**Background**

Sausage plants run vacuum fillers whose dosing gear is turned by a compact servo motor. We need a finned, fanless AC servo motor for this job, for new machines and as a spare, sold through food machine dealers. We wind and machine special motors.

**Goals**

- 4 N m at stall and 14 N m peak, for quick dosing steps in both directions.
- 3,000 rpm rated, with 1,100 W at that speed, from a 400 V servo drive.
- Shaft angle reported to within 0.25 degrees. The drive accepts the usual kinds of feedback.
- 20,000 hours of calculated bearing life at 3,000 rpm, with 400 N radially at the middle of the shaft end and 120 N pushing toward the motor.
- 1,000 motors a year at a works cost of 350 euros.

**Constraints**

- The machine's metal plate has an 80 mm locating hole and four M6 threads on a 100 mm circle. The fitter reaches the screws only from the motor's side.
- The driven hub needs a 14 mm shaft end, 30 mm long, with a 5 mm keyway and an M5 end thread.
- Behind the plate there is room for 280 mm of length and a body 105 mm square. On one side, connectors with their plugs may reach 95 mm from the shaft axis.
- Existing cables end in M23 plugs, 6-pole for power and 12-pole for signals. They arrive along the motor from the shaft end.
- Mass up to 6.5 kg, since one person changes the motor.
- Air up to 40 °C, with hosing nearby: IP65.
- The load doesn't turn back by itself, so nothing needs holding with the power off.
- Tooling budget 70,000 euros. Two winders allow three hours of winding a motor.

## Design

**What the filler asks of the shaft**

The motor must hold 4 N m at stall, give 14 N m in the dosing steps, and still give 3.5 N m at 3,000 rpm (1,100 W / 314 rad/s). The hub loads the shaft end with 400 N, 15 mm in front of the flange face. Nothing has to be held without power, so I leave out a brake.

**Torque within 280 mm**

The shaft drives the hub directly, and the rotor carries permanent magnets. Ferrite magnets are cheaper, but give about a third of the flux of neodymium. The stack would grow from 100 to about 300 mm, longer than the whole space. So I use neodymium arcs on a six-pole rotor, 43 mm over its glass bandage, in a 44 mm bore. The air gap is 0.5 mm.

I estimate 1.5 mWb a pole, which with 162 turns a phase gives about 88 V per 1,000 rpm. At 3,000 rpm that is 264 V, well below the drive's 400 V. The torque constant is 1.45 N m per ampere, so stall takes 2.8 A.

**Three hours at the winding bench**

Eighteen slots with one coil side each need nine coils of 54 turns. Two coil sides in each slot would mean eighteen coils to insert. Straight slots let wires and liners slide in, but they cog. I put the skew into the rotor: four packs of sheets, each turned 5 degrees from the last, spread the magnets over one 20-degree slot pitch.

Each slot has about 46 mm² inside its polyester liner. Copper takes 54 × 0.396 = 21 mm² of it. A thermistor trips at 130 °C to spare the polyester.

**Getting the heat out without a fan**

A phase holds 175 g of 0.71 mm wire, or 49 m, with 2.1 ohms cold and about 3 hot. Stall heat is 3 × 2.8² × 3 = 71 W. At 3,000 rpm and 3.5 N m the copper gives about 55 W and the stator iron an estimated 40 W, so 95 W is the worse case.

The housing is a tube with a 7.75 mm wall, six fins a side and four corner ribs. It has about 0.08 m² of outer surface, twice that of the plain tube. With the end castings the motor has about 0.12 m². At 10 W/m²K, 95 W needs a rise of 80 K. In 40 °C air that puts the housing at 120 °C and the winding above it, too close to the trip, so the machine's plate must carry away part of the heat: 12 W for each 10 K less.

Sand casting the housing with its fins would save a joint, but fins of 1.8 mm are too thin for sand. An extrusion gives them for a cheap die. Iron loses on mass: the aluminium housing weighs about 0.95 kg, and in iron it would add 1.6 kg to a 6.1 kg motor.

**A stator that stays put when hot**

The stack is shrunk in with 0.1 mm of interference. Aluminium outgrows steel by 11 × 10⁻⁶ × 76 × 80 = 0.07 mm over an 80 K rise, which leaves 0.03 mm. The scatter of bore and stack can use that up. A 2 × 2 × 40 mm key, bonded half into the stack and half into the housing, takes the torque: 14,000 / 38 = 368 N, or 9 MPa on its 1 mm high flank.

**Mounting screws behind the flange**

The M6 screws on the 100 mm circle lie in line with the housing's corner ribs. A plain end plate would leave no way to insert them. The front shield therefore has a waist, with a 28.5 mm gap between its flange and rear plate. The M5 bolts that join it to the housing go in there first. Their heads and washers leave 23.8 mm, enough for an M6 × 16 hexagon screw, 20 mm long with its head, and an open spanner turns it from the side.

**Bearings and shaft**

The bearings are 175 mm apart, and the load acts 32 mm in front of the first. The rear one carries 400 × 32 / 175 = 73 N and the front one 473 N. A 6003 in front, with about 6 kN of dynamic rating, would last some 11,000 hours at 3,000 rpm. A 6203, with about 9.5 kN, lasts about 45,000.

Shoulders and circlips hold the front bearing both ways. The rear 6202 slides, loaded forward by a wave spring with 90 N, so that housing and shaft can grow differently. The spring also takes most of the 120 N push and leaves 30 N for the circlips.

The C45 shaft is weakest in the 13.4 mm relief at the root of the shaft end. Bending gives 6,000 / 236 = 25 MPa and peak torque 14,000 / 472 = 30 MPa, together 57 MPa. The steel yields at about 300. The load reverses, and a notch factor of 2.5 for relief and keyway makes it 143 MPa, against a fatigue limit of about 250.

**Feedback that stands the heat**

An optical encoder is more accurate than needed, costs more, and puts electronics next to a hot winding. A frameless size 15 resolver has none. Its rotor is clamped on the shaft by an M8 nut. Its stator turns in a recess of the rear hub until it matches the winding, and three clamps then lock it.

**Two plugs from the shaft end**

The connector pad lies 47 mm above the axis, which leaves 48 mm. A straight M23 receptacle with its plug would pass that. Angled ones are 35 mm high and point forward, as the cables do.

Phase and thermistor leads pass the bearing wall through separate grommets 25 mm apart, then rise through 16 mm holes in the pad. The earth lead has its own lug and screw on the hub.

**Tools for 1,000 a year**

A year takes 200,000 stator sheets and 84,000 rotor sheets, which justifies two progressive dies at an estimated 45,000 euros together. Pressure dies for the three end pieces would cost about 75,000 more. I sand cast them in A356 and machine only seats, faces, grooves and holes. Shaft, balancing rings and clamps are turned. Liners are laser cut and creased, and wedges die cut. Bearings, seals, resolver, magnets and receptacles are bought.

**Assembly and service**

1. Wind and varnish the stator, shrink it into the housing from the rear, and bond in the key.
2. Fit the front bearing and rotor to the shield. Guide the rotor in from the front; its 35 mm rear bearing passes the 44 mm bore.
3. Bolt on the shield, then the rear housing with its spring and grommets.
4. Fit resolver, earth lug and receptacles. Align the resolver and close the cover.
5. Press in the shaft seal from outside, then give the motor its last coat of paint and its labels.

Four cover screws give access to the resolver, and the seal can be changed without opening the body.

**Check against the brief**

- 4 N m stall, 14 N m peak, 1,100 W at 3,000 rpm: to be tested, bolted to a metal plate in 40 °C air, once the plate's share of the heat is worked out.
- 400 V drive: met at rated speed, with 264 V of back voltage. Peak torque at speed is to be tested.
- Angle within 0.25 degrees: to be tested. Such a resolver is usually good to 10 arc minutes, or 0.17 degrees.
- Bearing life 20,000 hours: met by calculation, about 45,000 at the front bearing. Grease life is to be tested.
- Plate, screw access and shaft end: met, with an 80 mm pilot, 7 mm holes on 100 mm, 23.8 mm for a 20 mm screw, and a 14 × 30 mm end with 5 mm keyway and M5 thread.
- Length 280 mm: met, 251.5 behind the flange face. Body 105 mm square: met, 92, with the connector pad 47 from the axis.
- Connectors 95 mm from the axis: met. Receptacles reach 82, and a 28 mm plug 83.5.
- M23 cables: met for thread, poles (6 and 12) and direction. The order of the pins is to be tested with the machine's cables.
- Mass 6.5 kg: estimated at 6.1, to be weighed.
- IP65: to be tested. The body joints have O-rings with all screws outside them, and the shaft has a lip seal.
- Nothing held without power: met without a brake.
- Tooling 70,000 euros: not costed in full. The sheet dies leave 25,000 for patterns, extrusion die and fixtures, still to be quoted. The sand castings serve it.
- Three hours of winding: to be tested. The nine coils serve it.
- Works cost 350 euros: not costed. Parts and hours must be priced before release. The resolver, extrusion, sand castings and plain steel rotor sheets serve it.

Three weak spots stay open. The rating depends on the plate it is bolted to, whose size, material and temperature the buyer must give. The polyester liners set the temperature limit. If the plate takes too little heat, the housing must grow longer, or liners, wedges and thermistor be of a hotter class. The fins collect residue, and caustic cleaner attacks aluminium where the paint is chipped. If the buyer's cleaner is caustic, the coating must change.

design.py (build123d, millimetres) builds the pieces and their assembly, and ends with product, the parts list, where each made piece names the folder of its shop programs. Its other words: bodies: what moves as one, the first standing still; joins: how the copies of a body hold; joints: a tree, each at 0 in the pose drawn; flexible: thin and springy; cables: drawn only; order: each copy with the way it comes from, and how far; show: about six seconds of the product at work; stands: false if it is held, hung or bolted down; mounted: what a wall, door or bench holds; part_of: the larger machine; carries: the load of its use; yearly: how many are made in a year; spec: the ratings, loads, sizes and flows of such a product; drives: what moves each axis. Part 1 of 2:

FILE: design.py
"""Finned AC servo motor, 92 flange: 4 N m at stall, 3000 rpm, 18 slots, 6 poles, resolver, two M23 receptacles.

Pieces on the motor's axis have their z along it, toward the shaft end, and their y upward.
"""
import math

from build123d import *


# Body
FRAME = 92
AXIS_HEIGHT = FRAME / 2
CORNER_D = 110
TIE_CIRCLE, TIE_D, TIE_HOLE = 98, 5, 5.5  # the M5 screws in the four corners
LEAD_IN = 0.5
ROOT_R = 0.4  # turned inside corners
RELIEF_L, RELIEF_DEPTH = 2, 0.3  # undercut before a shoulder, after DIN 509 E
SPIGOT_L, SPIGOT_PLAY, COVER_PLAY = 3, 0.04, 0.1  # the spigots that carry a bearing are H7/g6
O_RING_D, O_RING_CORD = 80, 2
O_GROOVE_W, O_GROOVE_DEPTH = 2.7, 1.5

# Front shield; z = 0 is the flange face. IEC 60072 flange: pilot 80 j6, holes on a 100 circle.
SHIELD_L = 43.5
FLANGE_D, FLANGE_T, PLATE_T = 116, 7.5, 7.5
MOUNT_CIRCLE, MOUNT_HOLE = 100, 7
PILOT_D, PILOT_BORE, PILOT_H = 80, 70, 3
NECK_FRONT_D, NECK_REAR_D, NECK_R = 83.5, 85, 2.5
NECK_FLATS, NECK_FLAT_MARGIN = 82, 3.5
SEAL_D, SEAL_W, SEAL_PRESS, SEAL_STOP_D = 30, 7, 0.2, 27
SHIELD_WALL, SHIELD_CAVITY_D, CAST_R = 9, 70, 3
HEAD_RECESS_D, HEAD_RECESS_L = 71, 7  # the spigot is bored, so that the cast skin stays clear of the winding head
FRONT_HUB_D, FRONT_HUB_END = 52, -29
FRONT_BEARING = (17, 40, 12)  # 6203, sealed, in an H6 seat: bore, outside, width
FRONT_BEARING_Z, FRONT_SHOULDER_D = -11, 34
BORE_CLIP_T, BORE_CLIP_GROOVE_D, BORE_CLIP_GROOVE_W = 1.75, 42.5, 1.85  # DIN 472, 40
FRONT_BEARING_BACK = FRONT_BEARING_Z - FRONT_BEARING[2]

# Finned housing; z = 0 is its front face
HOUSING_L, TUBE_D = 135, 91.5
FIN_T, FIN_PLACES = 1.8, (12, 20, 28)
FIN_TIP_R, FIN_ROOT_R = 0.8, 0.7
RIB_W, RIB_ROOT_R = 10, 1.5
STATOR_SEAT_D, FRONT_SEAT_D, STATOR_STOP = 76, 75, 18
TIE_THREAD_L, TIE_DRILL_L = 15, 19
STATOR_KEY, STATOR_KEY_L, STATOR_KEY_ANGLE, STATOR_KEY_PLAY = 2, 40, 315, 0.2  # it holds the torque when the housing is hot

# Rear housing; z = 0 is its joint with the finned housing
REAR_L = 55.5
PAD_W, PAD_L, PAD_H, PAD_R, PAD_BLEND_R = 77, 42, 1, 2, 3
PAD_Z, SOCKET_PITCH = -28.5, 30
PAD_TOP = FRAME / 2 + PAD_H
SOCKET_HOLE, SOCKET_THREAD_L, SOCKET_DRILL_L = 16, 6, 7.5
RECESS_D, WALL_Z, WALL_T = 71, -7, 5
CHAMBER_D, CHAMBER_ROOF, CHAMBER_END = 82, 36, -46
COVER_SEAT_D, COVER_SEAT_L = 78, 6
REAR_BEARING = (15, 35, 11)  # 6202, sealed, sliding in an H6 seat
REAR_BEARING_Z, SPRING_ROOM, SPRING_PRESS, SPRING_SHOULDER_D = -8, 2, 0.3, 28
SPRING_BORE, SPRING_D = 27.5, 34.2
SPRING_SEAT_Z = REAR_BEARING_Z - REAR_BEARING[2] - SPRING_ROOM
REAR_HUB_D, LOBE_D = 45, 10
RESOLVER_SEAT_Z, RESOLVER_RECESS_DEPTH = -24.5, 3.3  # the resolver's flange stands 0.2 proud of the hub, so that the clamps always meet it first
REAR_HUB_END = RESOLVER_SEAT_Z - RESOLVER_RECESS_DEPTH
CLAMP_RADIUS, CLAMP_START, CLAMP_THREAD_L, CLAMP_DRILL_L = 22.5, 30, 8, 10
HEEL_D, HEEL_H = 50, 0.5  # the hub's face is sunk inside this circle, so that each clamp can tip from the resolver onto its heel
EARTH_RADIUS, EARTH_ANGLE, EARTH_THREAD_L, EARTH_DRILL_L = 29, 210, 8, 11
LEAD_RADIUS, LEAD_HOLE, POWER_ANGLE, SIGNAL_ANGLE = 29.5, 8, 115, 65
TIE_SINK_D, TIE_SINK_DEPTH = 9, 6
COVER_SCREW_RADIUS, COVER_SCREW_START, COVER_THREAD_L, COVER_DRILL_L = 48, 34, 9, 12

# Cover; z = 0 is its joint face
COVER_T, COVER_BOSS_D, COVER_BOSS_H, COVER_EDGE_R, COVER_TAPER = 9.5, 80, 8, 1.5, 1.5
COVER_POCKET_D, COVER_WALL, COVER_HOLE, COVER_SINK_D, COVER_SINK_DEPTH = 71, 4.5, 4.5, 8, 4.5

# Places along the axis, from the flange face
HOUSING_X = -SHIELD_L
REAR_X = HOUSING_X - HOUSING_L
COVER_X = REAR_X - REAR_L
STACK_X = HOUSING_X - STATOR_STOP

# Stator
SHEET, SHEETS = 0.5, 200  # M400-50A electrical steel, with an insulating bonding varnish on both faces
STACK_L = SHEET * SHEETS
STACK_END = STACK_X - STACK_L
STATOR_BORE, SHRINK = 44, 0.1
SLOTS, SLOT_MOUTH, SLOT_START, SLOT_END, SLOT_R, TOOTH_W = 18, 2, 23, 32.8, 1.5, 4
SLOT_PITCH = 360 / SLOTS
NOTCHES, NOTCH_D = 3, 2.5
LINER_T, WEDGE_T, WEDGE_W, WEDGE_R, CUFF = 0.25, 0.5, 4, 1, 2.5
SLOT_PLAY = 0.05  # liners and wedges slide in; the varnish fills it
HEAD_H, LEG_H, TIER_T, TIER_GAP, TIER_START = 16, 3.5, 3.2, 0.3, 23.7
SEPARATOR_L, LACING_L, LACING_START = 11, 18, 0.5  # the lacing reaches past the heads, and insulates them from the spigots
HEAD_OVERHANG, HEAD_R, JUMPER = 8, 7, 1.5
POLES = 6
POLE_PITCH = 360 / POLES
# The slot in which each phase starts: 120 electrical degrees apart. All coils are wound the same way round.
PHASE_TURN = {phase: POWER_ANGLE - POLE_PITCH / 2 + k * 2 * SLOT_PITCH for k, phase in enumerate("WUV", -1)}
PHASE_TIER = {"U": 0, "V": 2, "W": 1}
SENSOR_D, SENSOR_L = 2.5, 7
STAR_ANGLE, STAR_SIZE = POWER_ANGLE + 200, (4.5, 12, 3)

# Rotor
CORE_D, CORE_BORE, CORE_PRESS = 36.4, 20, 0.06  # the bore is reamed H7, and the shaft ground
CORE_RIB_W, CORE_RIB_H, CORE_RIB_R, CORE_HOLE, CORE_HOLE_RADIUS = 2.6, 1, 0.6, 3, 14
CORE_SHEET, PACK_SHEETS = 1.21, 21  # the rotor's flux is steady, so thick plain steel sheets serve
PACKS = 4  # rings of magnets, staggered through one slot pitch
CORE_L = CORE_SHEET * PACK_SHEETS * PACKS
CORE_X = STACK_X + (CORE_L - STACK_L) / 2
CORE_END = CORE_X - CORE_L
MAGNET_D, MAGNET_ARC, MAGNET_L, BOND_LINE = 42.4, 51, 25, 0.05
BANDAGE_T = 0.3
RING_D, RING_T = 42, 5

# Resolver, size 15, and its clamps
RESOLVER_D, RESOLVER_BODY_D, RESOLVER_GAP_D, RESOLVER_BORE = 37, 33, 20.6, 9.52
RESOLVER_L, RESOLVER_FLANGE_T, RESOLVER_AIR = 16, 3.5, 0.3
RESOLVER_PLAY, RESOLVER_SEAT_PLAY = 0.03, 0.02
RESOLVER_X = REAR_X + RESOLVER_SEAT_Z
CLAMP_X = RESOLVER_X - RESOLVER_FLANGE_T
CLAMP_D, CLAMP_T, CLAMP_HOLE, CLAMP_EDGE = 11, 3, 3.4, 0.2

# Shaft; z = 0 is the shoulder of the shaft end. IEC 60072 end 14 k6 x 30, DIN 6885 keyway.
END_D, END_L = 14, 30
KEY_W, KEY_DEPTH, KEY_TURN = 5, 3, 30
KEY_L = 25
CENTRE_THREAD, CENTRE_THREAD_L, CENTRE_DRILL_L = 5, 12.5, 17  # DIN 332 D
FRONT_CENTRE_D, REAR_CENTRE_D = 6.7, 3.5  # 60 degree centres
SHAFT_CLIP_T, SHAFT_CLIP_GROOVE_D, SHAFT_CLIP_GROOVE_W = 1, 16.2, 1.1  # DIN 471, 17
COLLAR_D, WAIST_D, SPACER_D = 23, 19.5, 13
JOURNAL_PRESS = 0.01  # k5
FRONT_JOURNAL_D, REAR_JOURNAL_D = FRONT_BEARING[0] + JOURNAL_PRESS, REAR_BEARING[0] + JOURNAL_PRESS
NUT_THREAD, NUT_PITCH, NUT_RELIEF_D, NUT_RELIEF_L = 8, 1.25, 6.2, 2.5
SHAFT_TAIL = -231
CORE_SEAT_START, CORE_SEAT_END = CORE_X + RING_T, CORE_END - RING_T - 1
REAR_JOURNAL_START = REAR_X + REAR_BEARING_Z
REAR_JOURNAL_END = REAR_JOURNAL_START - REAR_BEARING[2] - 1
RESOLVER_SEAT_END = RESOLVER_X - RESOLVER_L + 1

# M23 x 1 angled receptacles; origin in the middle of the base, x toward the shaft end, z up
BASE_W, BASE_T, BASE_CORNER, BASE_HOLES, BASE_SCREW = 26, 3.5, 1.5, 19.8, 2.5
ELBOW_D, ELBOW_AXIS, ELBOW_BACK, ELBOW_H = 24.5, 22.5, -10, 35
MITRE, MITRE_TOP, SEAM = 24.5, 31, 0.2
SPINE_W, SCALLOP_D, CAP_SCREW_X, CAP_SINK_D, CAP_SINK_DEPTH = 8.5, 5.8, -6.8, 6, 2.4
DUCT_D, DUCT_BEND = 16, 8.5
HOOD_L = {"power": 25, "signal": 17.5}
HOOD_NECK_D, HOOD_NECK_L = 21.5, 2.5
HOOD_SPIGOT_L = 3
BARREL_D, BARREL_BORE, BARREL_L, BARREL_NOSE_D, BARREL_COLLAR_L = 23, 19.5, 15.5, 21.5, 3.5
BARREL_THREADS, BARREL_RIDGE = {"power": 7, "signal": 10}, 0.12  # the turns of the thread, as shallow ridges
BARREL_RING_D, BARREL_RING_X, SMALL_CORD = 20.5, 1.5, 1.5
BASE_RING_D, BASE_GROOVE_W, BASE_GROOVE_DEPTH = 18, 2, 1.15
INSERT_IN, INSERT_OUT = 8, 5  # its length in the hood and in the barrel
PIN_D = {"power": 2, "signal": 1}
PIN_L = {"power": 9.5, "signal": 6}
PIN_TAIL, PIN_RADIUS, INNER_PIN_RADIUS = 2, 5.5, 2.2
CRIMP_POCKET_D, CRIMP_POCKET_L = 2.8, 6.5  # the power insert shields each crimp barrel from the hood

# Washers, earth lug and leads
SPRING_WASHER_T = 1.2
TOOTHED_WASHER_T, NUT_WASHER_T = 0.5, 1.6
LUG_T, LUG_L, LUG_BARREL_D, LUG_TURN = 0.8, 12, 3.6, EARTH_ANGLE - 90
POWER_LEAD_D, STAR_LEAD_D, SIGNAL_LEAD_D = 1.8, 1.2, 1  # 1 mm2, sleeved winding wire, 0.14 mm2

# Labels
LABEL_T, WARNING_SIDE, WARNING_R, WARNING_X = 0.15, 23.5, 2, -131
RATING_L, RATING_W, RATING_X = 60, 18, -111


def polar(radius, angle):
    return radius * math.cos(math.radians(angle)), radius * math.sin(math.radians(angle))


def outline(points, plane=Plane.XY):
    """A face through (u, v) corners; a third number rounds that corner."""
    with BuildSketch(plane) as face:
        Polygon(*[p[:2] for p in points], align=None)
        for u, v, radius in (p for p in points if len(p) == 3):
            fillet(face.vertices().sort_by_distance((u, v, 0))[0], radius)
    return face.sketch


def half_section(points):
    """The (radius, z) section of a round piece."""
    return outline(points, Plane.XZ)


def ring_section(inside, outside, z0, z1):
    return half_section([(inside / 2, z0), (outside / 2, z0), (outside / 2, z1), (inside / 2, z1)])


def frame_outline(corner_d, z, turn=0):
    """The square of the frame with its corners turned off."""
    with BuildSketch(Plane.XY.offset(z)) as face:
        Rectangle(FRAME, FRAME, rotation=turn)
        Circle(corner_d / 2, mode=Mode.INTERSECT)
    return face.sketch


def o_groove(z, way):
    return ring_section(O_RING_D, O_RING_D + 2 * O_GROOVE_W, z, z + way * O_GROOVE_DEPTH)


def spigot(diameter, z, way):
    """Corners of a spigot that stands on the face at z, from its tip to its root."""
    r, tip = diameter / 2, z + way * SPIGOT_L
    return [(r - LEAD_IN, tip), (r, tip - way * LEAD_IN), (r, z, ROOT_R)]


def relief(radius, shoulder, way, outward=-1):
    """Corners of the undercut at a shoulder; way points from the shoulder along the seat."""
    floor = radius + outward * RELIEF_DEPTH
    return [(radius, shoulder + way * RELIEF_L), (floor, shoulder + way * (RELIEF_L - 1.1)), (floor, shoulder, ROOT_R)]


# Bores and turned outlines, each from its mouth inward
SHIELD_FRONT_BORE = [(PILOT_BORE / 2 + LEAD_IN, PILOT_H), (PILOT_BORE / 2, PILOT_H - LEAD_IN), (PILOT_BORE / 2, 0, ROOT_R),
                     (SEAL_D / 2 + LEAD_IN, 0), (SEAL_D / 2, -2 * LEAD_IN), (SEAL_D / 2, -SEAL_W, ROOT_R), (SEAL_STOP_D / 2, -SEAL_W)]
SHIELD_REAR_BORE = [(FRONT_BEARING[1] / 2 + LEAD_IN, FRONT_HUB_END), (FRONT_BEARING[1] / 2, FRONT_HUB_END + LEAD_IN),
                    (FRONT_BEARING[1] / 2, FRONT_BEARING_Z, ROOT_R), (FRONT_SHOULDER_D / 2, FRONT_BEARING_Z),
                    (FRONT_SHOULDER_D / 2, -SHIELD_WALL, ROOT_R), (SEAL_STOP_D / 2, -SHIELD_WALL)]
SHIELD_CAVITY = [(SHIELD_CAVITY_D / 2, -SHIELD_WALL, CAST_R), (FRONT_HUB_D / 2, -SHIELD_WALL, CAST_R)]
SHIELD_TIP = -SHIELD_L - SPIGOT_L
HEAD_RECESS = [(HEAD_RECESS_D / 2 + LEAD_IN, SHIELD_TIP), (HEAD_RECESS_D / 2, SHIELD_TIP + LEAD_IN),
               (HEAD_RECESS_D / 2, SHIELD_TIP + HEAD_RECESS_L, ROOT_R), (SHIELD_CAVITY_D / 2, SHIELD_TIP + HEAD_RECESS_L + LEAD_IN)]
HOUSING_BORE = [(STATOR_SEAT_D / 2 + 2 * LEAD_IN, -HOUSING_L), (STATOR_SEAT_D / 2, -HOUSING_L + 2 * LEAD_IN),
                *relief(STATOR_SEAT_D / 2, -STATOR_STOP, -1, 1), (FRONT_SEAT_D / 2, -STATOR_STOP),
                (FRONT_SEAT_D / 2, -LEAD_IN), (FRONT_SEAT_D / 2 + LEAD_IN, 0)]
REAR_FRONT_BORE = [(RECESS_D / 2 + LEAD_IN, SPIGOT_L), (RECESS_D / 2, SPIGOT_L - LEAD_IN), (RECESS_D / 2, WALL_Z, ROOT_R),
                   (REAR_BEARING[1] / 2 + LEAD_IN, WALL_Z), (REAR_BEARING[1] / 2, WALL_Z - LEAD_IN),
                   (REAR_BEARING[1] / 2, SPRING_SEAT_Z, ROOT_R), (SPRING_SHOULDER_D / 2, SPRING_SEAT_Z)]
RESOLVER_RECESS = [(HEEL_D / 2, REAR_HUB_END), (HEEL_D / 2 - HEEL_H, REAR_HUB_END + HEEL_H),
                   (RESOLVER_D / 2 + LEAD_IN, REAR_HUB_END + HEEL_H), (RESOLVER_D / 2, REAR_HUB_END + HEEL_H + LEAD_IN),
                   (RESOLVER_D / 2, RESOLVER_SEAT_Z, ROOT_R), (SPRING_SHOULDER_D / 2, RESOLVER_SEAT_Z)]
COVER_SEAT = [(COVER_SEAT_D / 2 + LEAD_IN, -REAR_L), (COVER_SEAT_D / 2, -REAR_L + LEAD_IN), (COVER_SEAT_D / 2, -REAR_L + COVER_SEAT_L)]
COVER_BACK = -COVER_T - COVER_BOSS_H
COVER_BOSS = [(0, 1 - COVER_T), (COVER_BOSS_D / 2 + 2, 1 - COVER_T), (COVER_BOSS_D / 2 + 2, -COVER_T), (COVER_BOSS_D / 2, -COVER_T, COVER_EDGE_R),
              (COVER_BOSS_D / 2 - COVER_TAPER, COVER_BACK, COVER_EDGE_R), (0, COVER_BACK)]
COVER_POCKET = [(COVER_POCKET_D / 2 - COVER_TAPER, COVER_BACK + COVER_WALL, CAST_R), (0, COVER_BACK + COVER_WALL)]
SHAFT_FRONT = [(END_D / 2 - LEAD_IN, END_L), (END_D / 2, END_L - LEAD_IN), *relief(END_D / 2, 0, 1),
               (FRONT_JOURNAL_D / 2 - LEAD_IN, 0), (FRONT_JOURNAL_D / 2, -3 * LEAD_IN), *relief(FRONT_JOURNAL_D / 2, FRONT_BEARING_BACK, 1),
               (COLLAR_D / 2 - LEAD_IN, FRONT_BEARING_BACK), (COLLAR_D / 2, FRONT_BEARING_BACK - LEAD_IN)]
CORE_SEAT_D = CORE_BORE + CORE_PRESS
RESOLVER_SEAT_D = RESOLVER_BORE - RESOLVER_SEAT_PLAY
SHAFT_REAR = [(NUT_THREAD / 2 - 1, SHAFT_TAIL), (NUT_THREAD / 2, SHAFT_TAIL + 1), (NUT_THREAD / 2, RESOLVER_SEAT_END),
              (RESOLVER_SEAT_D / 2 - LEAD_IN, RESOLVER_SEAT_END), (RESOLVER_SEAT_D / 2, RESOLVER_SEAT_END + LEAD_IN), *relief(RESOLVER_SEAT_D / 2, RESOLVER_X, -1),
              (SPACER_D / 2, RESOLVER_X), (SPACER_D / 2, REAR_JOURNAL_END, ROOT_R),
              (REAR_JOURNAL_D / 2 - LEAD_IN, REAR_JOURNAL_END), (REAR_JOURNAL_D / 2, REAR_JOURNAL_END + LEAD_IN), *relief(REAR_JOURNAL_D / 2, REAR_JOURNAL_START, -1),
              (WAIST_D / 2, REAR_JOURNAL_START), (WAIST_D / 2, CORE_SEAT_END - 2), (CORE_SEAT_D / 2, CORE_SEAT_END),
              *relief(CORE_SEAT_D / 2, CORE_SEAT_START, -1), (COLLAR_D / 2, CORE_SEAT_START)]

# Hole patterns, as (x, y) or, on the pad, as (x, z)
TIE_PLACES = [polar(TIE_CIRCLE / 2, 45 + 90 * k) for k in range(4)]
COVER_PLACES = [polar(COVER_SCREW_RADIUS, COVER_SCREW_START + 90 * k) for k in range(4)]
CLAMP_PLACES = [polar(CLAMP_RADIUS, CLAMP_START + 120 * k) for k in range(3)]
EARTH_PLACE = polar(EARTH_RADIUS, EARTH_ANGLE)
LEAD_PLACES = [polar(LEAD_RADIUS, POWER_ANGLE), polar(LEAD_RADIUS, SIGNAL_ANGLE)]
SOCKET_SIDE = {"power": -SOCKET_PITCH / 2, "signal": SOCKET_PITCH / 2}
BASE_PLACES = [(i * BASE_HOLES / 2, j * BASE_HOLES / 2) for i in (1, -1) for j in (1, -1)]
PAD_SCREW_PLACES = [(side + u, PAD_Z + v) for side in SOCKET_SIDE.values() for u, v in BASE_PLACES]
PIN_PLACES = {"power": [polar(PIN_RADIUS, 90 + 60 * k) for k in range(6)],
              "signal": [polar(PIN_RADIUS, 90 + 40 * k) for k in range(9)] + [polar(INNER_PIN_RADIUS, 90 + 120 * k) for k in range(3)]}
TAP_DRILL = {2.5: 2.05, 3: 2.5, 4: 3.3, 5: 4.2}
PITCH = {2.5: 0.45, 3: 0.5, 4: 0.7, 5: 0.8}


def tapped_hole(size, thread_l, drill_l):
    """A blind tapped hole with its drill point, from z = 0 downward."""
    core = TAP_DRILL[size] / 2
    with BuildPart() as hole:
        revolve(half_section([(0, 0), (size / 2, 0), (size / 2, -thread_l), (core, -thread_l), (core, -drill_l),
                              (0, -drill_l - core * math.tan(math.radians(20)))]))
    return hole.part


def rear_face(z):
    """Places on a face that looks away from the shaft end."""
    return lambda x, y: Location((x, y, z), (180, 0, 0))


def shield_neck(stock=0):
    """The neck with its two fillets, between the flange and the rear plate."""
    front, rear, reach = -FLANGE_T - stock, -SHIELD_L + PLATE_T + stock, FRAME / 2 - 0.5
    return half_section([(0, front + 2), (reach, front + 2), (reach, front), (NECK_FRONT_D / 2, front, NECK_R),
                         (NECK_REAR_D / 2, rear, NECK_R), (reach, rear), (reach, rear - 2), (0, rear - 2)])


def neck_flat(ridge=0):
    """What is taken off the neck, on the side of +x, to clear a bolt."""
    front, rear, flat = -FLANGE_T - NECK_FLAT_MARGIN, -SHIELD_L + PLATE_T + NECK_FLAT_MARGIN, NECK_FLATS / 2
    with BuildPart() as cut:
        extrude(outline([(flat + 2, front + 1), (flat, front - 1), (flat, rear + 1), (flat + 2, rear - 1)], Plane.XZ), NECK_FLATS / 4 + 2, both=True)
        if ridge:
            extrude(outline([(0, 0), (flat, -NECK_FLATS / 4), (flat + ridge, 0), (flat, NECK_FLATS / 4)]), SHIELD_L, dir=(0, 0, -1), mode=Mode.SUBTRACT)
    return cut.part


def make_front_shield():
    """Its corners lie on x and y: the casting is parted through two of them."""
    with BuildPart() as shield:
        extrude(frame_outline(FLANGE_D, 0, 45), -FLANGE_T)
        extrude(frame_outline(CORNER_D, -SHIELD_L, 45), PLATE_T)
        revolve(shield_neck())
        with PolarLocations(0, 4):
            add(neck_flat(), mode=Mode.SUBTRACT)
        revolve(half_section([(0, PILOT_H), *spigot(PILOT_D, 0, 1), (PILOT_D / 2 + 1, 0), (PILOT_D / 2 + 1, -1), (0, -1)]))
        revolve(half_section([(0, SHIELD_TIP), *spigot(FRONT_SEAT_D - SPIGOT_PLAY, -SHIELD_L, -1), (PILOT_D / 2, -SHIELD_L), (PILOT_D / 2, 1 - SHIELD_L), (0, 1 - SHIELD_L)]))
        revolve(half_section([(0, PILOT_H), *SHIELD_FRONT_BORE, *SHIELD_REAR_BORE[::-1], (FRONT_HUB_D / 2, FRONT_HUB_END),
                              *SHIELD_CAVITY[::-1], *HEAD_RECESS[::-1], (0, SHIELD_TIP)]), mode=Mode.SUBTRACT)
        revolve(ring_section(FRONT_SHOULDER_D, BORE_CLIP_GROOVE_D, FRONT_BEARING_BACK - BORE_CLIP_GROOVE_W, FRONT_BEARING_BACK), mode=Mode.SUBTRACT)
        revolve(o_groove(-SHIELD_L, 1), mode=Mode.SUBTRACT)
        with BuildSketch():
            with PolarLocations(MOUNT_CIRCLE / 2, 4):
                Circle(MOUNT_HOLE / 2)
        extrude(amount=-FLANGE_T, mode=Mode.SUBTRACT)
        with BuildSketch(Plane.XY.offset(-SHIELD_L)):
            with PolarLocations(TIE_CIRCLE / 2, 4):
                Circle(TIE_HOLE / 2)
        extrude(amount=PLATE_T, mode=Mode.SUBTRACT)
    return shield.part


def extrusion():
    """The outside of the profile: a tube with six fins a side and a rib in each corner."""
    with BuildPart() as profile:
        with BuildSketch():
            Rectangle(CORNER_D, RIB_W, rotation=45)
            Rectangle(CORNER_D, RIB_W, rotation=-45)
            Circle(CORNER_D / 2, mode=Mode.INTERSECT)
            Circle(TUBE_D / 2)
            with PolarLocations(FRAME / 2, 4):
                with Locations(*[(0, side * place) for place in FIN_PLACES for side in (1, -1)]):
                    Rectangle(FRAME / 8, FIN_T, align=(Align.MAX, Align.CENTER))
        extrude(amount=-HOUSING_L)

        def kind(edge):
            across, up = sorted((abs(edge.center().X), abs(edge.center().Y)))
            if up > FRAME / 2 - 0.01 or math.hypot(across, up) > CORNER_D / 2 - 0.01:
                return "tip"
            return "rib root" if across > FIN_PLACES[-1] else "fin root" if across > FIN_PLACES[0] - FIN_T else "band"

        edges = profile.edges().filter_by(Axis.Z)
        corners = {name: [e.center() for e in edges if kind(e) == name] for name in ("tip", "fin root", "rib root")}
        for name, radius in (("tip", FIN_TIP_R), ("fin root", FIN_ROOT_R), ("rib root", RIB_ROOT_R)):
            fillet(profile.edges().filter_by(Axis.Z).filter_by(lambda e: any((e.center() - c).length < 0.01 for c in corners[name])), radius)
    return profile.part


def key_seat(play):
    """The stator key's section with that play all round; it lies along x, half in the stack and half in the housing."""
    half, middle = STATOR_KEY / 2 + play, STATOR_SEAT_D / 2
    return [(middle - half, -half), (middle + half, -half), (middle + half, half), (middle - half, half)]


def make_finned_housing():
    with BuildPart() as housing:
        add(extrusion())
        revolve(half_section([(0, -HOUSING_L), *HOUSING_BORE, (0, 0)]), mode=Mode.SUBTRACT)
        extrude(Rot(0, 0, STATOR_KEY_ANGLE) * outline(key_seat(STATOR_KEY_PLAY)), HOUSING_L, dir=(0, 0, -1), mode=Mode.SUBTRACT)
        with Locations(*TIE_PLACES, *[rear_face(-HOUSING_L)(*p) for p in TIE_PLACES]):
            add(tapped_hole(TIE_D, TIE_THREAD_L, TIE_DRILL_L), mode=Mode.SUBTRACT)
    return housing.part


def pad_outline(y):
    with BuildSketch(Plane.XZ.offset(-y)) as face:
        with Locations((0, PAD_Z)):
            RectangleRounded(PAD_W, PAD_L, PAD_R)
    return face.sketch


def pad_blends():
    """The cast fillets between the sides of the pad and the corner rounds."""
    side, reach = PAD_W / 2 + PAD_BLEND_R, CORNER_D / 2 + PAD_BLEND_R
    high = math.sqrt(reach ** 2 - side ** 2)
    with BuildPart() as blends:
        with BuildSketch(Plane.XY.offset(PAD_Z)):
            for way in (1, -1):
                add(outline([(way * side, high), (way * (PAD_W / 2 - 2), high), (way * 0.85 * side, 0.85 * high)][::way]))
                with Locations((way * side, high)):
                    Circle(PAD_BLEND_R, mode=Mode.SUBTRACT)
        extrude(amount=PAD_L / 2 - PAD_R, both=True)
    return blends.part


def wiring_chamber(hub_end=REAR_HUB_END, mouth=COVER_SEAT):
    """The cored room behind the bearing wall, round the hub and its lobes and under the pad."""
    floor = WALL_Z - WALL_T
    with BuildPart() as chamber:
        revolve(half_section([(0, mouth[0][1]), *mouth, (CHAMBER_D / 2, CHAMBER_END), (CHAMBER_D / 2, floor, CAST_R), (0, floor)]))
        extrude(outline([(CHAMBER_ROOF, floor + 1), (CHAMBER_ROOF, CHAMBER_END + CAST_R), (CHAMBER_D / 2 + 1, CHAMBER_END - CAST_R), (CHAMBER_D / 2 + 1, floor + 1)], Plane.YZ),
                CHAMBER_D / 2, both=True, mode=Mode.SUBTRACT)
        with BuildSketch(Plane.XY.offset(floor)):
            Circle(REAR_HUB_D / 2)
            for x, y in (*CLAMP_PLACES, EARTH_PLACE):
                SlotCenterPoint((0.7 * x, 0.7 * y), (x, y), LOBE_D)
        extrude(amount=hub_end - floor, mode=Mode.SUBTRACT)
        fillet(chamber.edges().filter_by(Axis.Z).filter_by(lambda e: abs(math.hypot(e.center().X, e.center().Y) - REAR_HUB_D / 2) < 0.01 and abs(e.center().Y) > 0.01), CAST_R)
        fillet(chamber.faces().filter_by(Plane.XY).sort_by(Axis.Z)[-1].inner_wires()[0].edges(), 1.5)
    return chamber.part


def make_rear_housing():
    with BuildPart() as rear:
        extrude(frame_outline(CORNER_D, 0), -REAR_L)
        extrude(pad_outline(PAD_TOP), PAD_TOP - CHAMBER_ROOF)
        add(pad_blends())
        revolve(half_section([(0, SPIGOT_L), *spigot(STATOR_SEAT_D - SPIGOT_PLAY, 0, 1), (O_RING_D / 2, 0), (O_RING_D / 2, -1), (0, -1)]))
        add(wiring_chamber(), mode=Mode.SUBTRACT)
        revolve(half_section([(0, SPIGOT_L), *REAR_FRONT_BORE, *RESOLVER_RECESS[::-1], (0, REAR_HUB_END)]), mode=Mode.SUBTRACT)
        revolve(o_groove(0, -1), mode=Mode.SUBTRACT)
        with BuildSketch(Plane.XY.offset(WALL_Z)):
            with Locations(*LEAD_PLACES):
                Circle(LEAD_HOLE / 2)
        extrude(amount=-WALL_T - 2, mode=Mode.SUBTRACT)
        with Locations(*[rear_face(-REAR_L)(*p) for p in TIE_PLACES]):
            CounterBoreHole(TIE_HOLE / 2, TIE_SINK_D / 2, TIE_SINK_DEPTH)
        with Locations(*[rear_face(-REAR_L)(*p) for p in COVER_PLACES]):
            add(tapped_hole(4, COVER_THREAD_L, COVER_DRILL_L), mode=Mode.SUBTRACT)
        with Locations(*[rear_face(REAR_HUB_END + HEEL_H)(*p) for p in CLAMP_PLACES]):
            add(tapped_hole(3, CLAMP_THREAD_L, CLAMP_DRILL_L), mode=Mode.SUBTRACT)
        with Locations(rear_face(REAR_HUB_END)(*EARTH_PLACE)):
            add(tapped_hole(4, EARTH_THREAD_L, EARTH_DRILL_L), mode=Mode.SUBTRACT)
        with BuildSketch(Plane.XZ.offset(-PAD_TOP)):
            with Locations(*[(side, PAD_Z) for side in SOCKET_SIDE.values()]):
                Circle(SOCKET_HOLE / 2)
        extrude(amount=PAD_TOP - CHAMBER_ROOF + 4, mode=Mode.SUBTRACT)
        with Locations(*[Location((x, PAD_TOP, z), (-90, 0, 0)) for x, z in PAD_SCREW_PLACES]):
            add(tapped_hole(BASE_SCREW, SOCKET_THREAD_L, SOCKET_DRILL_L), mode=Mode.SUBTRACT)
    return rear.part


def make_cover():
    with BuildPart() as cover:
        extrude(frame_outline(CORNER_D, 0), -COVER_T)
        revolve(half_section([(0, SPIGOT_L), *spigot(COVER_SEAT_D - COVER_PLAY, 0, 1), (O_RING_D / 2, 0), (O_RING_D / 2, -1), (0, -1)]))
        revolve(half_section(COVER_BOSS))
        revolve(half_section([(0, SPIGOT_L), (COVER_POCKET_D / 2, SPIGOT_L), *COVER_POCKET]), mode=Mode.SUBTRACT)
        revolve(o_groove(0, -1), mode=Mode.SUBTRACT)
        with Locations(*[rear_face(-COVER_T)(*p) for p in COVER_PLACES]):
            CounterBoreHole(COVER_HOLE / 2, COVER_SINK_D / 2, COVER_SINK_DEPTH)
    return cover.part


def make_shaft():
    with BuildPart() as shaft:
        revolve(half_section([(0, END_L), *SHAFT_FRONT, *SHAFT_REAR[::-1], (0, SHAFT_TAIL)]))
        revolve(ring_section(SHAFT_CLIP_GROOVE_D, COLLAR_D, FRONT_BEARING_Z, FRONT_BEARING_Z + SHAFT_CLIP_GROOVE_W), mode=Mode.SUBTRACT)
        revolve(ring_section(NUT_RELIEF_D, COLLAR_D, RESOLVER_SEAT_END - NUT_RELIEF_L, RESOLVER_SEAT_END), mode=Mode.SUBTRACT)
        with BuildSketch(Plane.XZ.offset(KEY_DEPTH - END_D / 2)):
            with Locations((0, END_L)):
                SlotOverall(2 * KEY_L, KEY_W, rotation=90)
        extrude(amount=-KEY_DEPTH, mode=Mode.SUBTRACT)
        with Locations((0, 0, END_L)):
            add(tapped_hole(CENTRE_THREAD, CENTRE_THREAD_L, CENTRE_DRILL_L), mode=Mode.SUBTRACT)
        for d, z, way in ((FRONT_CENTRE_D, END_L, -1), (REAR_CENTRE_D, SHAFT_TAIL, 1)):
            revolve(half_section([(0, z), (d / 2, z), (0, z + way * d / 2 * math.sqrt(3))]), mode=Mode.SUBTRACT)
    return shaft.part


def slot_flank(u, inset=0):
    """Half the width of a slot at u from the axis; the teeth are parallel."""
    half = math.radians(SLOT_PITCH / 2)
    return u * math.tan(half) - (TOOTH_W / 2 + inset) / math.cos(half)


def slot_corners(start, inset=0):
    """A slot that lies along x, from start outward, less a lining of that thickness."""
    end = SLOT_END - inset
    return [(start, -slot_flank(start, inset)), (end, -slot_flank(end, inset), SLOT_R - inset),
            (end, slot_flank(end, inset), SLOT_R - inset), (start, slot_flank(start, inset))]


SLOT = [(STATOR_BORE / 2 - 1, -SLOT_MOUTH / 2), (SLOT_START, -SLOT_MOUTH / 2), *slot_corners(SLOT_START),
        (SLOT_START, SLOT_MOUTH / 2), (STATOR_BORE / 2 - 1, SLOT_MOUTH / 2)]
LINER_START = SLOT_START + WEDGE_T + 2 * SLOT_PLAY


def make_stator_lamination():
    with BuildPart() as lamination:
        with BuildSketch():
            Circle((STATOR_SEAT_D + SHRINK) / 2)
            Circle(STATOR_BORE / 2, mode=Mode.SUBTRACT)
            with PolarLocations(0, SLOTS):
                add(outline(SLOT), mode=Mode.SUBTRACT)
            with PolarLocations(STATOR_SEAT_D / 2, NOTCHES, SLOT_PITCH / 2):  # for the stacking pins
                Circle(NOTCH_D / 2, mode=Mode.SUBTRACT)
            add(outline(key_seat(BOND_LINE)), rotation=STATOR_KEY_ANGLE - PHASE_TURN["U"], mode=Mode.SUBTRACT)
        extrude(amount=SHEET)
    return lamination.part


def make_slot_liner():
    with BuildPart() as liner:
        with BuildSketch(Plane.XY.offset(-CUFF)):
            add(outline(slot_corners(LINER_START, SLOT_PLAY)))
            add(outline(slot_corners(SLOT_START, SLOT_PLAY + LINER_T)), mode=Mode.SUBTRACT)
        extrude(amount=STACK_L + 2 * CUFF)
    return liner.part


def make_slot_wedge():
    with BuildPart() as wedge:
        with BuildSketch():
            RectangleRounded(STACK_L + 2 * CUFF, WEDGE_W, WEDGE_R)
        extrude(amount=WEDGE_T)
    return wedge.part


def tier_radius(phase):
    return TIER_START + PHASE_TIER[phase] * (TIER_T + TIER_GAP) + TIER_T / 2


def coil_head(phase):
    """The arch of one coil over three slot pitches, on the stack's face at z = 0."""
    inside, outside = 2 * tier_radius(phase) - TIER_T, 2 * tier_radius(phase) + TIER_T
    start = Rot(0, 0, -HEAD_OVERHANG)
    with BuildPart() as head:
        revolve(start * ring_section(inside, outside, CUFF + TIER_GAP, HEAD_H), revolution_arc=POLE_PITCH + 2 * HEAD_OVERHANG)
        fillet(head.edges().group_by(Axis.Z)[-1].filter_by(GeomType.LINE), HEAD_R)
        fillet(head.edges().group_by(Axis.Z)[-1].filter_by(GeomType.CIRCLE), 1.2)
        revolve(Rot(0, 0, HEAD_OVERHANG) * ring_section(inside - 1, outside + 1, 0, LEG_H + TIER_GAP), revolution_arc=POLE_PITCH - 2 * HEAD_OVERHANG, mode=Mode.SUBTRACT)
    return head.part


def make_winding(phase):
    """Three coils of 54 turns in series; z = 0 is the rear face of the stack. Each phase has its heads in a tier of its own."""
    radius, head = tier_radius(phase), coil_head(phase)
    with BuildPart() as winding:
        with BuildSketch(Plane.XY.offset(-LEG_H)):
            with PolarLocations(0, POLES):
                add(outline(slot_corners(LINER_START, SLOT_PLAY + LINER_T)))
        extrude(amount=STACK_L + 2 * LEG_H)
        with PolarLocations(0, POLES // 2):
            with Locations((0, 0, STACK_L), Rot(0, 0, POLE_PITCH) * Rot(180, 0, 0)):
                add(head)
        for coil in (0, 1):
            revolve(Rot(0, 0, (2 * coil + 1) * POLE_PITCH) * ring_section(2 * radius - JUMPER, 2 * radius + JUMPER, -LEG_H - 0.5 - JUMPER, -LEG_H - 0.5), revolution_arc=POLE_PITCH)
        if phase == "W":
            with Locations((*polar(radius, SIGNAL_ANGLE - PHASE_TURN[phase]), -HEAD_H)):
                Hole(SENSOR_D / 2 + BOND_LINE, SENSOR_L)
    return winding.part


def make_band(inside, thickness, length):
    """Tape or paper, wound on."""
    with BuildPart() as band:
        with BuildSketch():
            Circle(inside / 2 + thickness)
            Circle(inside / 2, mode=Mode.SUBTRACT)
        extrude(amount=length)
    return band.part


def make_thermistor():
    with BuildPart() as bead:
        Cylinder(SENSOR_D / 2, SENSOR_L + 1, align=(Align.CENTER, Align.CENTER, Align.MIN))
        fillet(bead.edges().filter_by(GeomType.CIRCLE), 0.5)
    return bead.part


def make_star_point():
    with BuildPart() as splice:
        Box(*STAR_SIZE, align=(Align.CENTER, Align.CENTER, Align.MAX))
        fillet(splice.edges().filter_by(Axis.Y), 1)
    return splice.part


def make_rotor_lamination():
    with BuildPart() as lamination:
        with BuildSketch():
            Circle(CORE_D / 2)
            with PolarLocations(CORE_D / 2, POLES, POLE_PITCH / 2):  # ribs that place the magnets
                RectangleRounded(2 * CORE_RIB_H, CORE_RIB_W, CORE_RIB_R)
            Circle(CORE_BORE / 2, mode=Mode.SUBTRACT)
            with PolarLocations(CORE_HOLE_RADIUS, POLES):
                Circle(CORE_HOLE / 2, mode=Mode.SUBTRACT)
        extrude(amount=CORE_SHEET)
    return lamination.part


def make_magnet():
    with BuildPart() as magnet:
        revolve(Rot(0, 0, -MAGNET_ARC / 2) * ring_section(CORE_D + 2 * BOND_LINE, MAGNET_D, -MAGNET_L / 2, MAGNET_L / 2), revolution_arc=MAGNET_ARC)
    return magnet.part


def make_balancing_ring():
    # The holes that balancing drills in its face differ from rotor to rotor, and are left out
    with BuildPart() as ring:
        revolve(ring_section(CORE_BORE, RING_D, 0, RING_T))
        chamfer(ring.edges().filter_by(GeomType.CIRCLE), LEAD_IN)
    return ring.part


def make_resolver_clamp():
    """A round strap clamp: it lies on the resolver's flange, and its screw tips it about a degree onto the tip of a lobe."""
    with BuildPart() as clamp:
        revolve(ring_section(CLAMP_HOLE, CLAMP_D, 0, CLAMP_T))
        chamfer(clamp.faces().sort_by(Axis.Z)[0].outer_wire().edges(), CLAMP_EDGE)
    return clamp.part


# Bought parts

def make_stator_key():
    with BuildPart() as key:
        Box(STATOR_KEY, STATOR_KEY, STATOR_KEY_L, align=(Align.CENTER, Align.CENTER, Align.MIN))
        chamfer(key.edges().filter_by(Axis.Z, reverse=True), 0.3)
    return key.part


def make_bearing_ring(size, inner):
    bore, outside, width = size
    parting = bore + 0.32 * (outside - bore)
    with BuildPart() as ring:
        revolve(ring_section(bore, parting, 0, width) if inner else ring_section(parting + 0.2, outside, 0, width))
        chamfer(ring.edges().filter_by(GeomType.CIRCLE).group_by(SortBy.RADIUS)[0 if inner else -1], 0.5)
        with Locations((0, 0, width / 2)):  # the raceway, and its balls as one torus on the outer ring
            Torus((bore + outside) / 4, 0.14 * (outside - bore) - (0 if inner else 0.02), mode=Mode.SUBTRACT if inner else Mode.ADD)
        if not inner:  # the two seals lie a little below the faces
            for z in (0, width - 0.4):
                revolve(ring_section(parting, outside - 0.25 * (outside - bore), z, z + 0.4), mode=Mode.SUBTRACT)
    return ring.part


def make_circlip(groove_d, width, thickness, lug, way):
    """way is 1 on a shaft and -1 in a bore; the ring tapers toward its two eyes."""
    seat = groove_d / 2
    with BuildPart() as clip:
        with BuildSketch():
            if way > 0:
                with Locations((0, -width / 5)):
                    Circle(seat + 0.8 * width)
            else:
                Circle(seat)
                with Locations((0, width / 5)):
                    Circle(seat - 0.8 * width, mode=Mode.SUBTRACT)
            eyes = [(side * 0.75 * lug, math.sqrt((seat + way * lug * 0.55) ** 2 - (0.75 * lug) ** 2)) for side in (1, -1)]
            with Locations(*eyes):
                Circle(lug / 2)
                Circle(lug / 4.5, mode=Mode.SUBTRACT)
            if way > 0:
                Circle(seat, mode=Mode.SUBTRACT)
            Rectangle(lug * 0.6, groove_d, align=(Align.CENTER, Align.MIN), mode=Mode.SUBTRACT)
        extrude(amount=thickness)
    return clip.part


def make_wave_spring():
    """Three waves, whose crests press on the bearing's outer ring and on the shoulder behind it."""
    strip, waves, steps = 0.38, 3, 36
    rise = (SPRING_ROOM + SPRING_PRESS - strip) / 2
    rims = [Edge.make_spline([Vector(*polar(r, 360 * k / steps), (SPRING_ROOM - strip) / 2 + rise * math.cos(2 * math.pi * waves * k / steps)) for k in range(steps)], periodic=True)
            for r in (SPRING_BORE / 2, SPRING_D / 2)]
    with BuildPart() as spring:
        add(Solid.extrude(Face.make_surface_from_curves(*rims), (0, 0, strip)))
    return spring.part


def make_shaft_seal():
    """Its closed side is at z = 0; the sprung lip and the dust lip ride on the shaft."""
    shaft, case = FRONT_BEARING[0] / 2, (SEAL_D + SEAL_PRESS) / 2
    with BuildPart() as seal:
        revolve(half_section([(shaft + 1, 0), (case - 0.4, 0), (case, -0.4), (case, 0.6 - SEAL_W), (case - 0.6, -SEAL_W), (case - 1.6, -SEAL_W),
                              (case - 1.6, -1.6), (shaft + 2.2, -1.6), (shaft + 1.6, -4), (shaft + 2.2, -6), (shaft + 0.6, -6), (shaft - 0.15, -5),
                              (shaft + 0.7, -3), (shaft - 0.1, -1.8), (shaft + 1, -1.2)]))
    return seal.part


def make_o_ring(bore, cord):
    with BuildPart() as ring:
        Torus((bore + cord) / 2, cord / 2)
    return ring.part


def make_resolver_stator():
    """z = 0 is the face that seats in the hub."""
    flange, body, bore = (RESOLVER_D - RESOLVER_PLAY) / 2, RESOLVER_BODY_D / 2, RESOLVER_GAP_D / 2
    with BuildPart() as stator:
        revolve(half_section([(bore, 0), (flange - LEAD_IN, 0), (flange, -LEAD_IN), (flange, -RESOLVER_FLANGE_T), (body, -RESOLVER_FLANGE_T), (body, -RESOLVER_L),
                              (body - 1.2, -RESOLVER_L), (body - 1.2, 2 - RESOLVER_L), (body - 1.7, 2 - RESOLVER_L), (body - 1.7, -RESOLVER_L, 1),
                              (bore + 0.6, -RESOLVER_L, 1), (bore + 0.6, 3 - RESOLVER_L), (bore, 3 - RESOLVER_L)]))
    return stator.part


def make_resolver_rotor():
    with BuildPart() as rotor:
        revolve(ring_section(RESOLVER_BORE, RESOLVER_GAP_D - 2 * RESOLVER_AIR, -RESOLVER_L, 0))
        for z in (-4, -8):  # between the transformer and the wound stack
            revolve(ring_section(RESOLVER_GAP_D - 4, RESOLVER_GAP_D, z - 2, z), mode=Mode.SUBTRACT)
    return rotor.part


def make_grommet():
    """z = 0 is the front of the wall."""
    bore, seat, lip = LEAD_HOLE / 2 - 1, LEAD_HOLE / 2, LEAD_HOLE / 2 + 1.5
    with BuildPart() as grommet:
        revolve(half_section([(bore, 1.5, 0.5), (lip, 1.5, 1), (lip, 0), (seat, 0), (seat, -WALL_T), (lip, -WALL_T), (lip, -WALL_T - 1.5, 1), (bore, -WALL_T - 1.5, 0.5)]))
    return grommet.part


def make_earth_lug():
    with BuildPart() as lug:
        with BuildSketch():
            Circle(4)
            Rectangle(LUG_L - 4, LUG_BARREL_D - 1, align=(Align.MIN, Align.CENTER))
            Circle(4.3 / 2, mode=Mode.SUBTRACT)
        extrude(amount=LUG_T)
        with BuildSketch(Plane.YZ.offset(LUG_L)):
            with Locations((0, LUG_BARREL_D / 2 + 0.1)):
                Circle(LUG_BARREL_D / 2)
        extrude(amount=-5.5)
    return lug.part


def make_washer(bore, outside, thickness, teeth=0):
    with BuildPart() as washer:
        with BuildSketch():
            Circle(outside / 2)
            Circle(bore / 2, mode=Mode.SUBTRACT)
            if teeth:
                with PolarLocations(outside / 2, teeth):
                    Rectangle(outside / 5, outside / 10, mode=Mode.SUBTRACT)
        extrude(amount=thickness)
    return washer.part


def shank(size, length):
    return half_section([(0, 0), (size / 2, 0), (size / 2, 0.12 * size - length), (0.38 * size, -length), (0, -length)])


def make_cap_screw(size, length, head_d, key):
    with BuildPart() as screw:
        revolve(shank(size, length))
        revolve(half_section([(0, 0), (head_d / 2, 0), (head_d / 2, 0.9 * size), (0.45 * head_d, size), (0, size)]))
        with BuildSketch(Plane.XY.offset(size)):
            RegularPolygon(key / 2, 6, major_radius=False)
        extrude(amount=-0.55 * size, mode=Mode.SUBTRACT)
    return screw.part


def make_pan_screw(size, length, head_d, head_h):
    with BuildPart() as screw:
        revolve(shank(size, length))
        revolve(half_section([(0, 0), (head_d / 2, 0), (head_d / 2, head_h, 0.55 * head_h), (0, head_h)]))
        for plane in (Plane.XZ, Plane.YZ):
            extrude(outline([(-0.28 * head_d, head_h), (0.28 * head_d, head_h), (0.08 * head_d, 0.35 * head_h), (-0.08 * head_d, 0.35 * head_h)], plane),
                    0.06 * head_d, both=True, mode=Mode.SUBTRACT)
    return screw.part


def hexagon(flats, height, edge):
    with BuildPart() as head:
        with BuildSketch():
            RegularPolygon(flats / 2, 6, major_radius=False)
        extrude(amount=height)
        corner = 0.58 * flats
        revolve(half_section([(0, 0), (flats / 2, 0), (corner, edge), (corner, height - edge), (flats / 2, height), (0, height)]), mode=Mode.INTERSECT)
    return head.part


def make_hex_bolt(size, length, flats, head_h):
    with BuildPart() as bolt:
        add(hexagon(flats, head_h, 0.5))
        revolve(shank(size, length))
    return bolt.part


def make_lock_nut():
    with BuildPart() as nut:
        add(hexagon(13, 6.8, 0.8))
        revolve(half_section([(0, 6.8), (6.1, 6.8), (5.2, 9.2), (0, 9.2)]))
        Hole(NUT_THREAD / 2)
    return nut.part


def duct():
    """The way of the leads through a receptacle's elbow."""
    with BuildPart() as way:
        with BuildLine(Plane.XZ):
            FilletPolyline((0, -1), (0, ELBOW_AXIS), (2 * ELBOW_H, ELBOW_AXIS), radius=DUCT_BEND)
        with BuildSketch(Plane.XY.offset(-1)):
            Circle(DUCT_D / 2)
        sweep()
    return way.part


def below_mitre(gap=0):
    return outline([(-BASE_W, -1), (MITRE + gap + 1, -1), (MITRE + gap - MITRE_TOP, MITRE_TOP), (-BASE_W, MITRE_TOP)], Plane.XZ)

def make_receptacle_base():
    r = ELBOW_D / 2
    with BuildPart() as base:
        revolve(half_section([(0, 0), (r + 0.4, 0), (r + 0.4, 7), (r, 7.2), (r, 8), (r - 0.5, 8.2), (r - 0.5, 8.8), (r - 0.1, 9), (r - 0.1, 11.6), (r - 0.6, 11.8),
                              (r - 0.6, 13.6), (r - 1.2, 13.8), (r - 1.2, 14.6), (r, 16), (r, MITRE_TOP), (0, MITRE_TOP)]))
        extrude(below_mitre(), BASE_W, both=True, mode=Mode.INTERSECT)
        with BuildSketch(Plane.XY.offset(BASE_T)):
            with Locations(*BASE_PLACES):
                Circle(SCALLOP_D / 2)
            with Locations((ELBOW_BACK, 0)):
                Rectangle(BASE_W, BASE_W, align=(Align.MAX, Align.CENTER))
        extrude(amount=ELBOW_H, mode=Mode.SUBTRACT)
        with BuildSketch() as flange:
            Rectangle(BASE_W, BASE_W)
            chamfer(flange.vertices(), BASE_CORNER)
            with Locations(*BASE_PLACES):
                Circle(BASE_SCREW / 2 + 0.2, mode=Mode.SUBTRACT)
        extrude(amount=BASE_T)
        add(duct(), mode=Mode.SUBTRACT)
        revolve(ring_section(BASE_RING_D, BASE_RING_D + 2 * BASE_GROOVE_W, 0, BASE_GROOVE_DEPTH), mode=Mode.SUBTRACT)
        with Locations((CAP_SCREW_X, 0, MITRE_TOP)):
            Hole(3 / 2, 5.5)
    return base.part


def make_receptacle_hood(kind):
    length = HOOD_L[kind]
    with BuildPart() as hood:
        with BuildSketch(Plane.YZ.offset(ELBOW_BACK)):
            with Locations((0, ELBOW_AXIS)):
                Circle(ELBOW_D / 2)
                Rectangle(SPINE_W, ELBOW_H - ELBOW_AXIS, align=(Align.CENTER, Align.MIN))
        extrude(amount=length - ELBOW_BACK)
        with BuildSketch(Plane.YZ.offset(length)):
            with Locations((0, ELBOW_AXIS)):
                Circle(HOOD_NECK_D / 2)
        extrude(amount=HOOD_NECK_L)
        with BuildSketch(Plane.YZ.offset(length + HOOD_NECK_L)):
            with Locations((0, ELBOW_AXIS)):
                Circle(BARREL_BORE / 2)
        extrude(amount=HOOD_SPIGOT_L)
        extrude(below_mitre(SEAM), BASE_W, both=True, mode=Mode.SUBTRACT)
        add(duct(), mode=Mode.SUBTRACT)
        with BuildSketch(Plane.XY.offset(ELBOW_AXIS - 3.5)):  # scallops over the front screws
            with Locations(*[(x, y * 1.3) for x, y in BASE_PLACES if x > 0]):
                Circle(SCALLOP_D / 2)
        extrude(amount=-ELBOW_D / 2, mode=Mode.SUBTRACT)
        with Locations(*[(x, y, ELBOW_H) for x, y in BASE_PLACES if x < 0]):
            Hole(SCALLOP_D / 2, ELBOW_H)
        with Locations((CAP_SCREW_X, 0, ELBOW_H)):
            CounterBoreHole(3.2 / 2, CAP_SINK_D / 2, CAP_SINK_DEPTH, ELBOW_H - MITRE_TOP + 1)
    return hood.part


def make_barrel(kind):
    """Along z from the hood's neck: a collar with the O-ring's groove, the M23 x 1 thread and a plain nose."""
    r, groove, nose = BARREL_D / 2, BARREL_RING_D / 2, BARREL_NOSE_D / 2
    ridges = [p for k in range(BARREL_THREADS[kind]) for p in ((r - BARREL_RIDGE, BARREL_COLLAR_L + k), (r, BARREL_COLLAR_L + k + 0.5))]
    end = BARREL_COLLAR_L + BARREL_THREADS[kind]
    with BuildPart() as barrel:
        revolve(half_section([(BARREL_BORE / 2, 0), (nose, 0), (r - 0.3, BARREL_RING_X - 0.9), (groove, BARREL_RING_X - 0.9), (groove, BARREL_RING_X + 0.9),
                              (r, BARREL_RING_X + 0.9), (r, BARREL_COLLAR_L - 0.5), *ridges, (r - BARREL_RIDGE, end), (nose, end + 0.6), (nose, BARREL_L, 0.4), (BARREL_BORE / 2, BARREL_L)]))
    return barrel.part


def make_insert(kind):
    with BuildPart() as insert:
        revolve(half_section([(0, -INSERT_IN), (DUCT_D / 2, -INSERT_IN), (DUCT_D / 2, HOOD_SPIGOT_L), (BARREL_BORE / 2, HOOD_SPIGOT_L),
                              (BARREL_BORE / 2, INSERT_OUT), (0, INSERT_OUT)]))
        if kind == "power":  # a shroud round the pins, slit for the plug's key
            revolve(Rot(0, 0, -35) * ring_section(BARREL_BORE - 1.6, BARREL_BORE, INSERT_OUT, BARREL_L - 0.3), revolution_arc=355)
            with BuildSketch(Plane.XY.offset(-INSERT_IN)):
                Circle(DUCT_D / 2)
                with Locations(*PIN_PLACES[kind]):
                    Circle(CRIMP_POCKET_D / 2, mode=Mode.SUBTRACT)
            extrude(amount=-CRIMP_POCKET_L)
        else:
            with Locations((0, BARREL_BORE / 2 - 1, INSERT_OUT)):  # coding key
                Box(1.5, 1.6, PIN_L[kind], align=(Align.CENTER, Align.CENTER, Align.MIN))
        with Locations(*PIN_PLACES[kind]):
            Hole(PIN_D[kind] / 2)
    return insert.part


def make_pin(kind):
    r, tip = PIN_D[kind] / 2, INSERT_OUT + PIN_L[kind]
    with BuildPart() as pin:
        revolve(half_section([(0, -INSERT_IN - PIN_TAIL), (1.3 * r, -INSERT_IN - PIN_TAIL), (1.3 * r, -INSERT_IN), (r, -INSERT_IN), (r, tip, 0.8 * r), (0, tip)]))
    return pin.part


def make_label(triangle):
    """Stuck round the tube, on the side of +y."""
    with BuildPart() as label:
        with BuildSketch(Plane.XZ) as shape:
            if triangle:
                RegularPolygon(WARNING_SIDE / math.sqrt(3), 3, rotation=-90)
            else:
                Rectangle(RATING_W, RATING_L)
            fillet(shape.vertices(), WARNING_R)
        extrude(amount=-FRAME)
        revolve(ring_section(TUBE_D, TUBE_D + 2 * LABEL_T, -RATING_L, RATING_L), mode=Mode.INTERSECT)
    return label.part


def station(x, turn=0):
    """A place on the motor's axis, x from the flange face."""
    return Pos(x, 0, AXIS_HEIGHT) * Location(Plane.YZ) * Rot(0, 0, turn)


def behind(x, place=(0, 0), turn=0):
    """A place on a face that looks rearward."""
    return station(x) * Pos(*place) * Rot(0, 0, turn) * Rot(180, 0, 0)


def on_pad(kind):
    return Pos(REAR_X + PAD_Z, SOCKET_SIDE[kind], AXIS_HEIGHT + PAD_TOP)


def on_neck(kind):
    return on_pad(kind) * Pos(HOOD_L[kind] + HOOD_NECK_L, 0, ELBOW_AXIS) * Location(Plane.YZ)


def pack_turn(pack):
    return KEY_TURN + (pack - (PACKS - 1) / 2) * SLOT_PITCH / PACKS


def names(piece, count):
    return [f"{piece}-{k + 1}" for k in range(count)]


SLOT_TURNS = [PHASE_TURN["U"] + SLOT_PITCH * k for k in range(SLOTS)]
MAGNET_PLACES = [(CORE_X - (pack + 0.5) * CORE_L / PACKS, pack_turn(pack) + POLE_PITCH * pole) for pack in range(PACKS) for pole in range(POLES)]
STACK_FACES = [station(STACK_X), behind(STACK_END)]
HUB_X = REAR_X + REAR_HUB_END

if __name__ == "__main__":
    stator_lamination, rotor_lamination = make_stator_lamination(), make_rotor_lamination()
    liner, wedge, magnet, ring, clamp, grommet = make_slot_liner(), make_slot_wedge(), make_magnet(), make_balancing_ring(), make_resolver_clamp(), make_grommet()
    inner_separator, outer_separator, lacing = (make_band(2 * (TIER_START + tiers * (TIER_T + TIER_GAP) - TIER_GAP), TIER_GAP, length)
                                                for tiers, length in ((1, SEPARATOR_L), (2, SEPARATOR_L), (3, LACING_L)))
    body_ring, base_ring, barrel_ring = make_o_ring(O_RING_D, O_RING_CORD), make_o_ring(BASE_RING_D, SMALL_CORD), make_o_ring(BARREL_RING_D, SMALL_CORD)
    base, power_pin, signal_pin = make_receptacle_base(), make_pin("power"), make_pin("signal")
    front_bolt, spring_washer = make_hex_bolt(TIE_D, 20, 8, 3.5), make_washer(5.1, 9.2, SPRING_WASHER_T)
    rear_screw, cover_screw, clamp_screw = make_cap_screw(TIE_D, 60, 8.5, 4), make_cap_screw(4, 12, 7, 3), make_cap_screw(3, 10, 5.5, 2.5)
    base_screw, hood_screw = make_pan_screw(BASE_SCREW, 8, 5, 2.1), make_pan_screw(3, 6, 5.6, 2.4)
    assembly = Compound(children=[
        station(0, 45) * make_front_shield(),  # Front shield-1
        station(HOUSING_X) * make_finned_housing(),  # Finned housing-1
        station(REAR_X) * make_rear_housing(),  # Rear housing-1
        station(COVER_X) * make_cover(),  # Cover-1
        station(0, KEY_TURN) * make_shaft(),  # Shaft-1
        *[station(STACK_X - SHEET * (k + 1), PHASE_TURN["U"]) * stator_lamination for k in range(SHEETS)],  # Stator lamination
        station(STACK_END, STATOR_KEY_ANGLE) * Pos(STATOR_SEAT_D / 2, 0) * make_stator_key(),  # Stator key-1
        *[station(STACK_END, turn) * liner for turn in SLOT_TURNS],  # Slot liner
        *[station(STACK_X - STACK_L / 2, turn) * Pos(SLOT_START + SLOT_PLAY, 0) * Rot(0, 90, 0) * wedge for turn in SLOT_TURNS],  # Slot wedge
        station(STACK_END, PHASE_TURN["U"]) * make_winding("U"),  # Winding U-1
        station(STACK_END, PHASE_TURN["V"]) * make_winding("V"),  # Winding V-1
        station(STACK_END, PHASE_TURN["W"]) * make_winding("W"),  # Winding W-1
        *[face * Pos(0, 0, LEG_H + TIER_GAP) * inner_separator for face in STACK_FACES],  # Inner phase separator
        *[face * Pos(0, 0, LEG_H + TIER_GAP) * outer_separator for face in STACK_FACES],  # Outer phase separator
        *[face * Pos(0, 0, LACING_START) * lacing for face in STACK_FACES],  # Head lacing
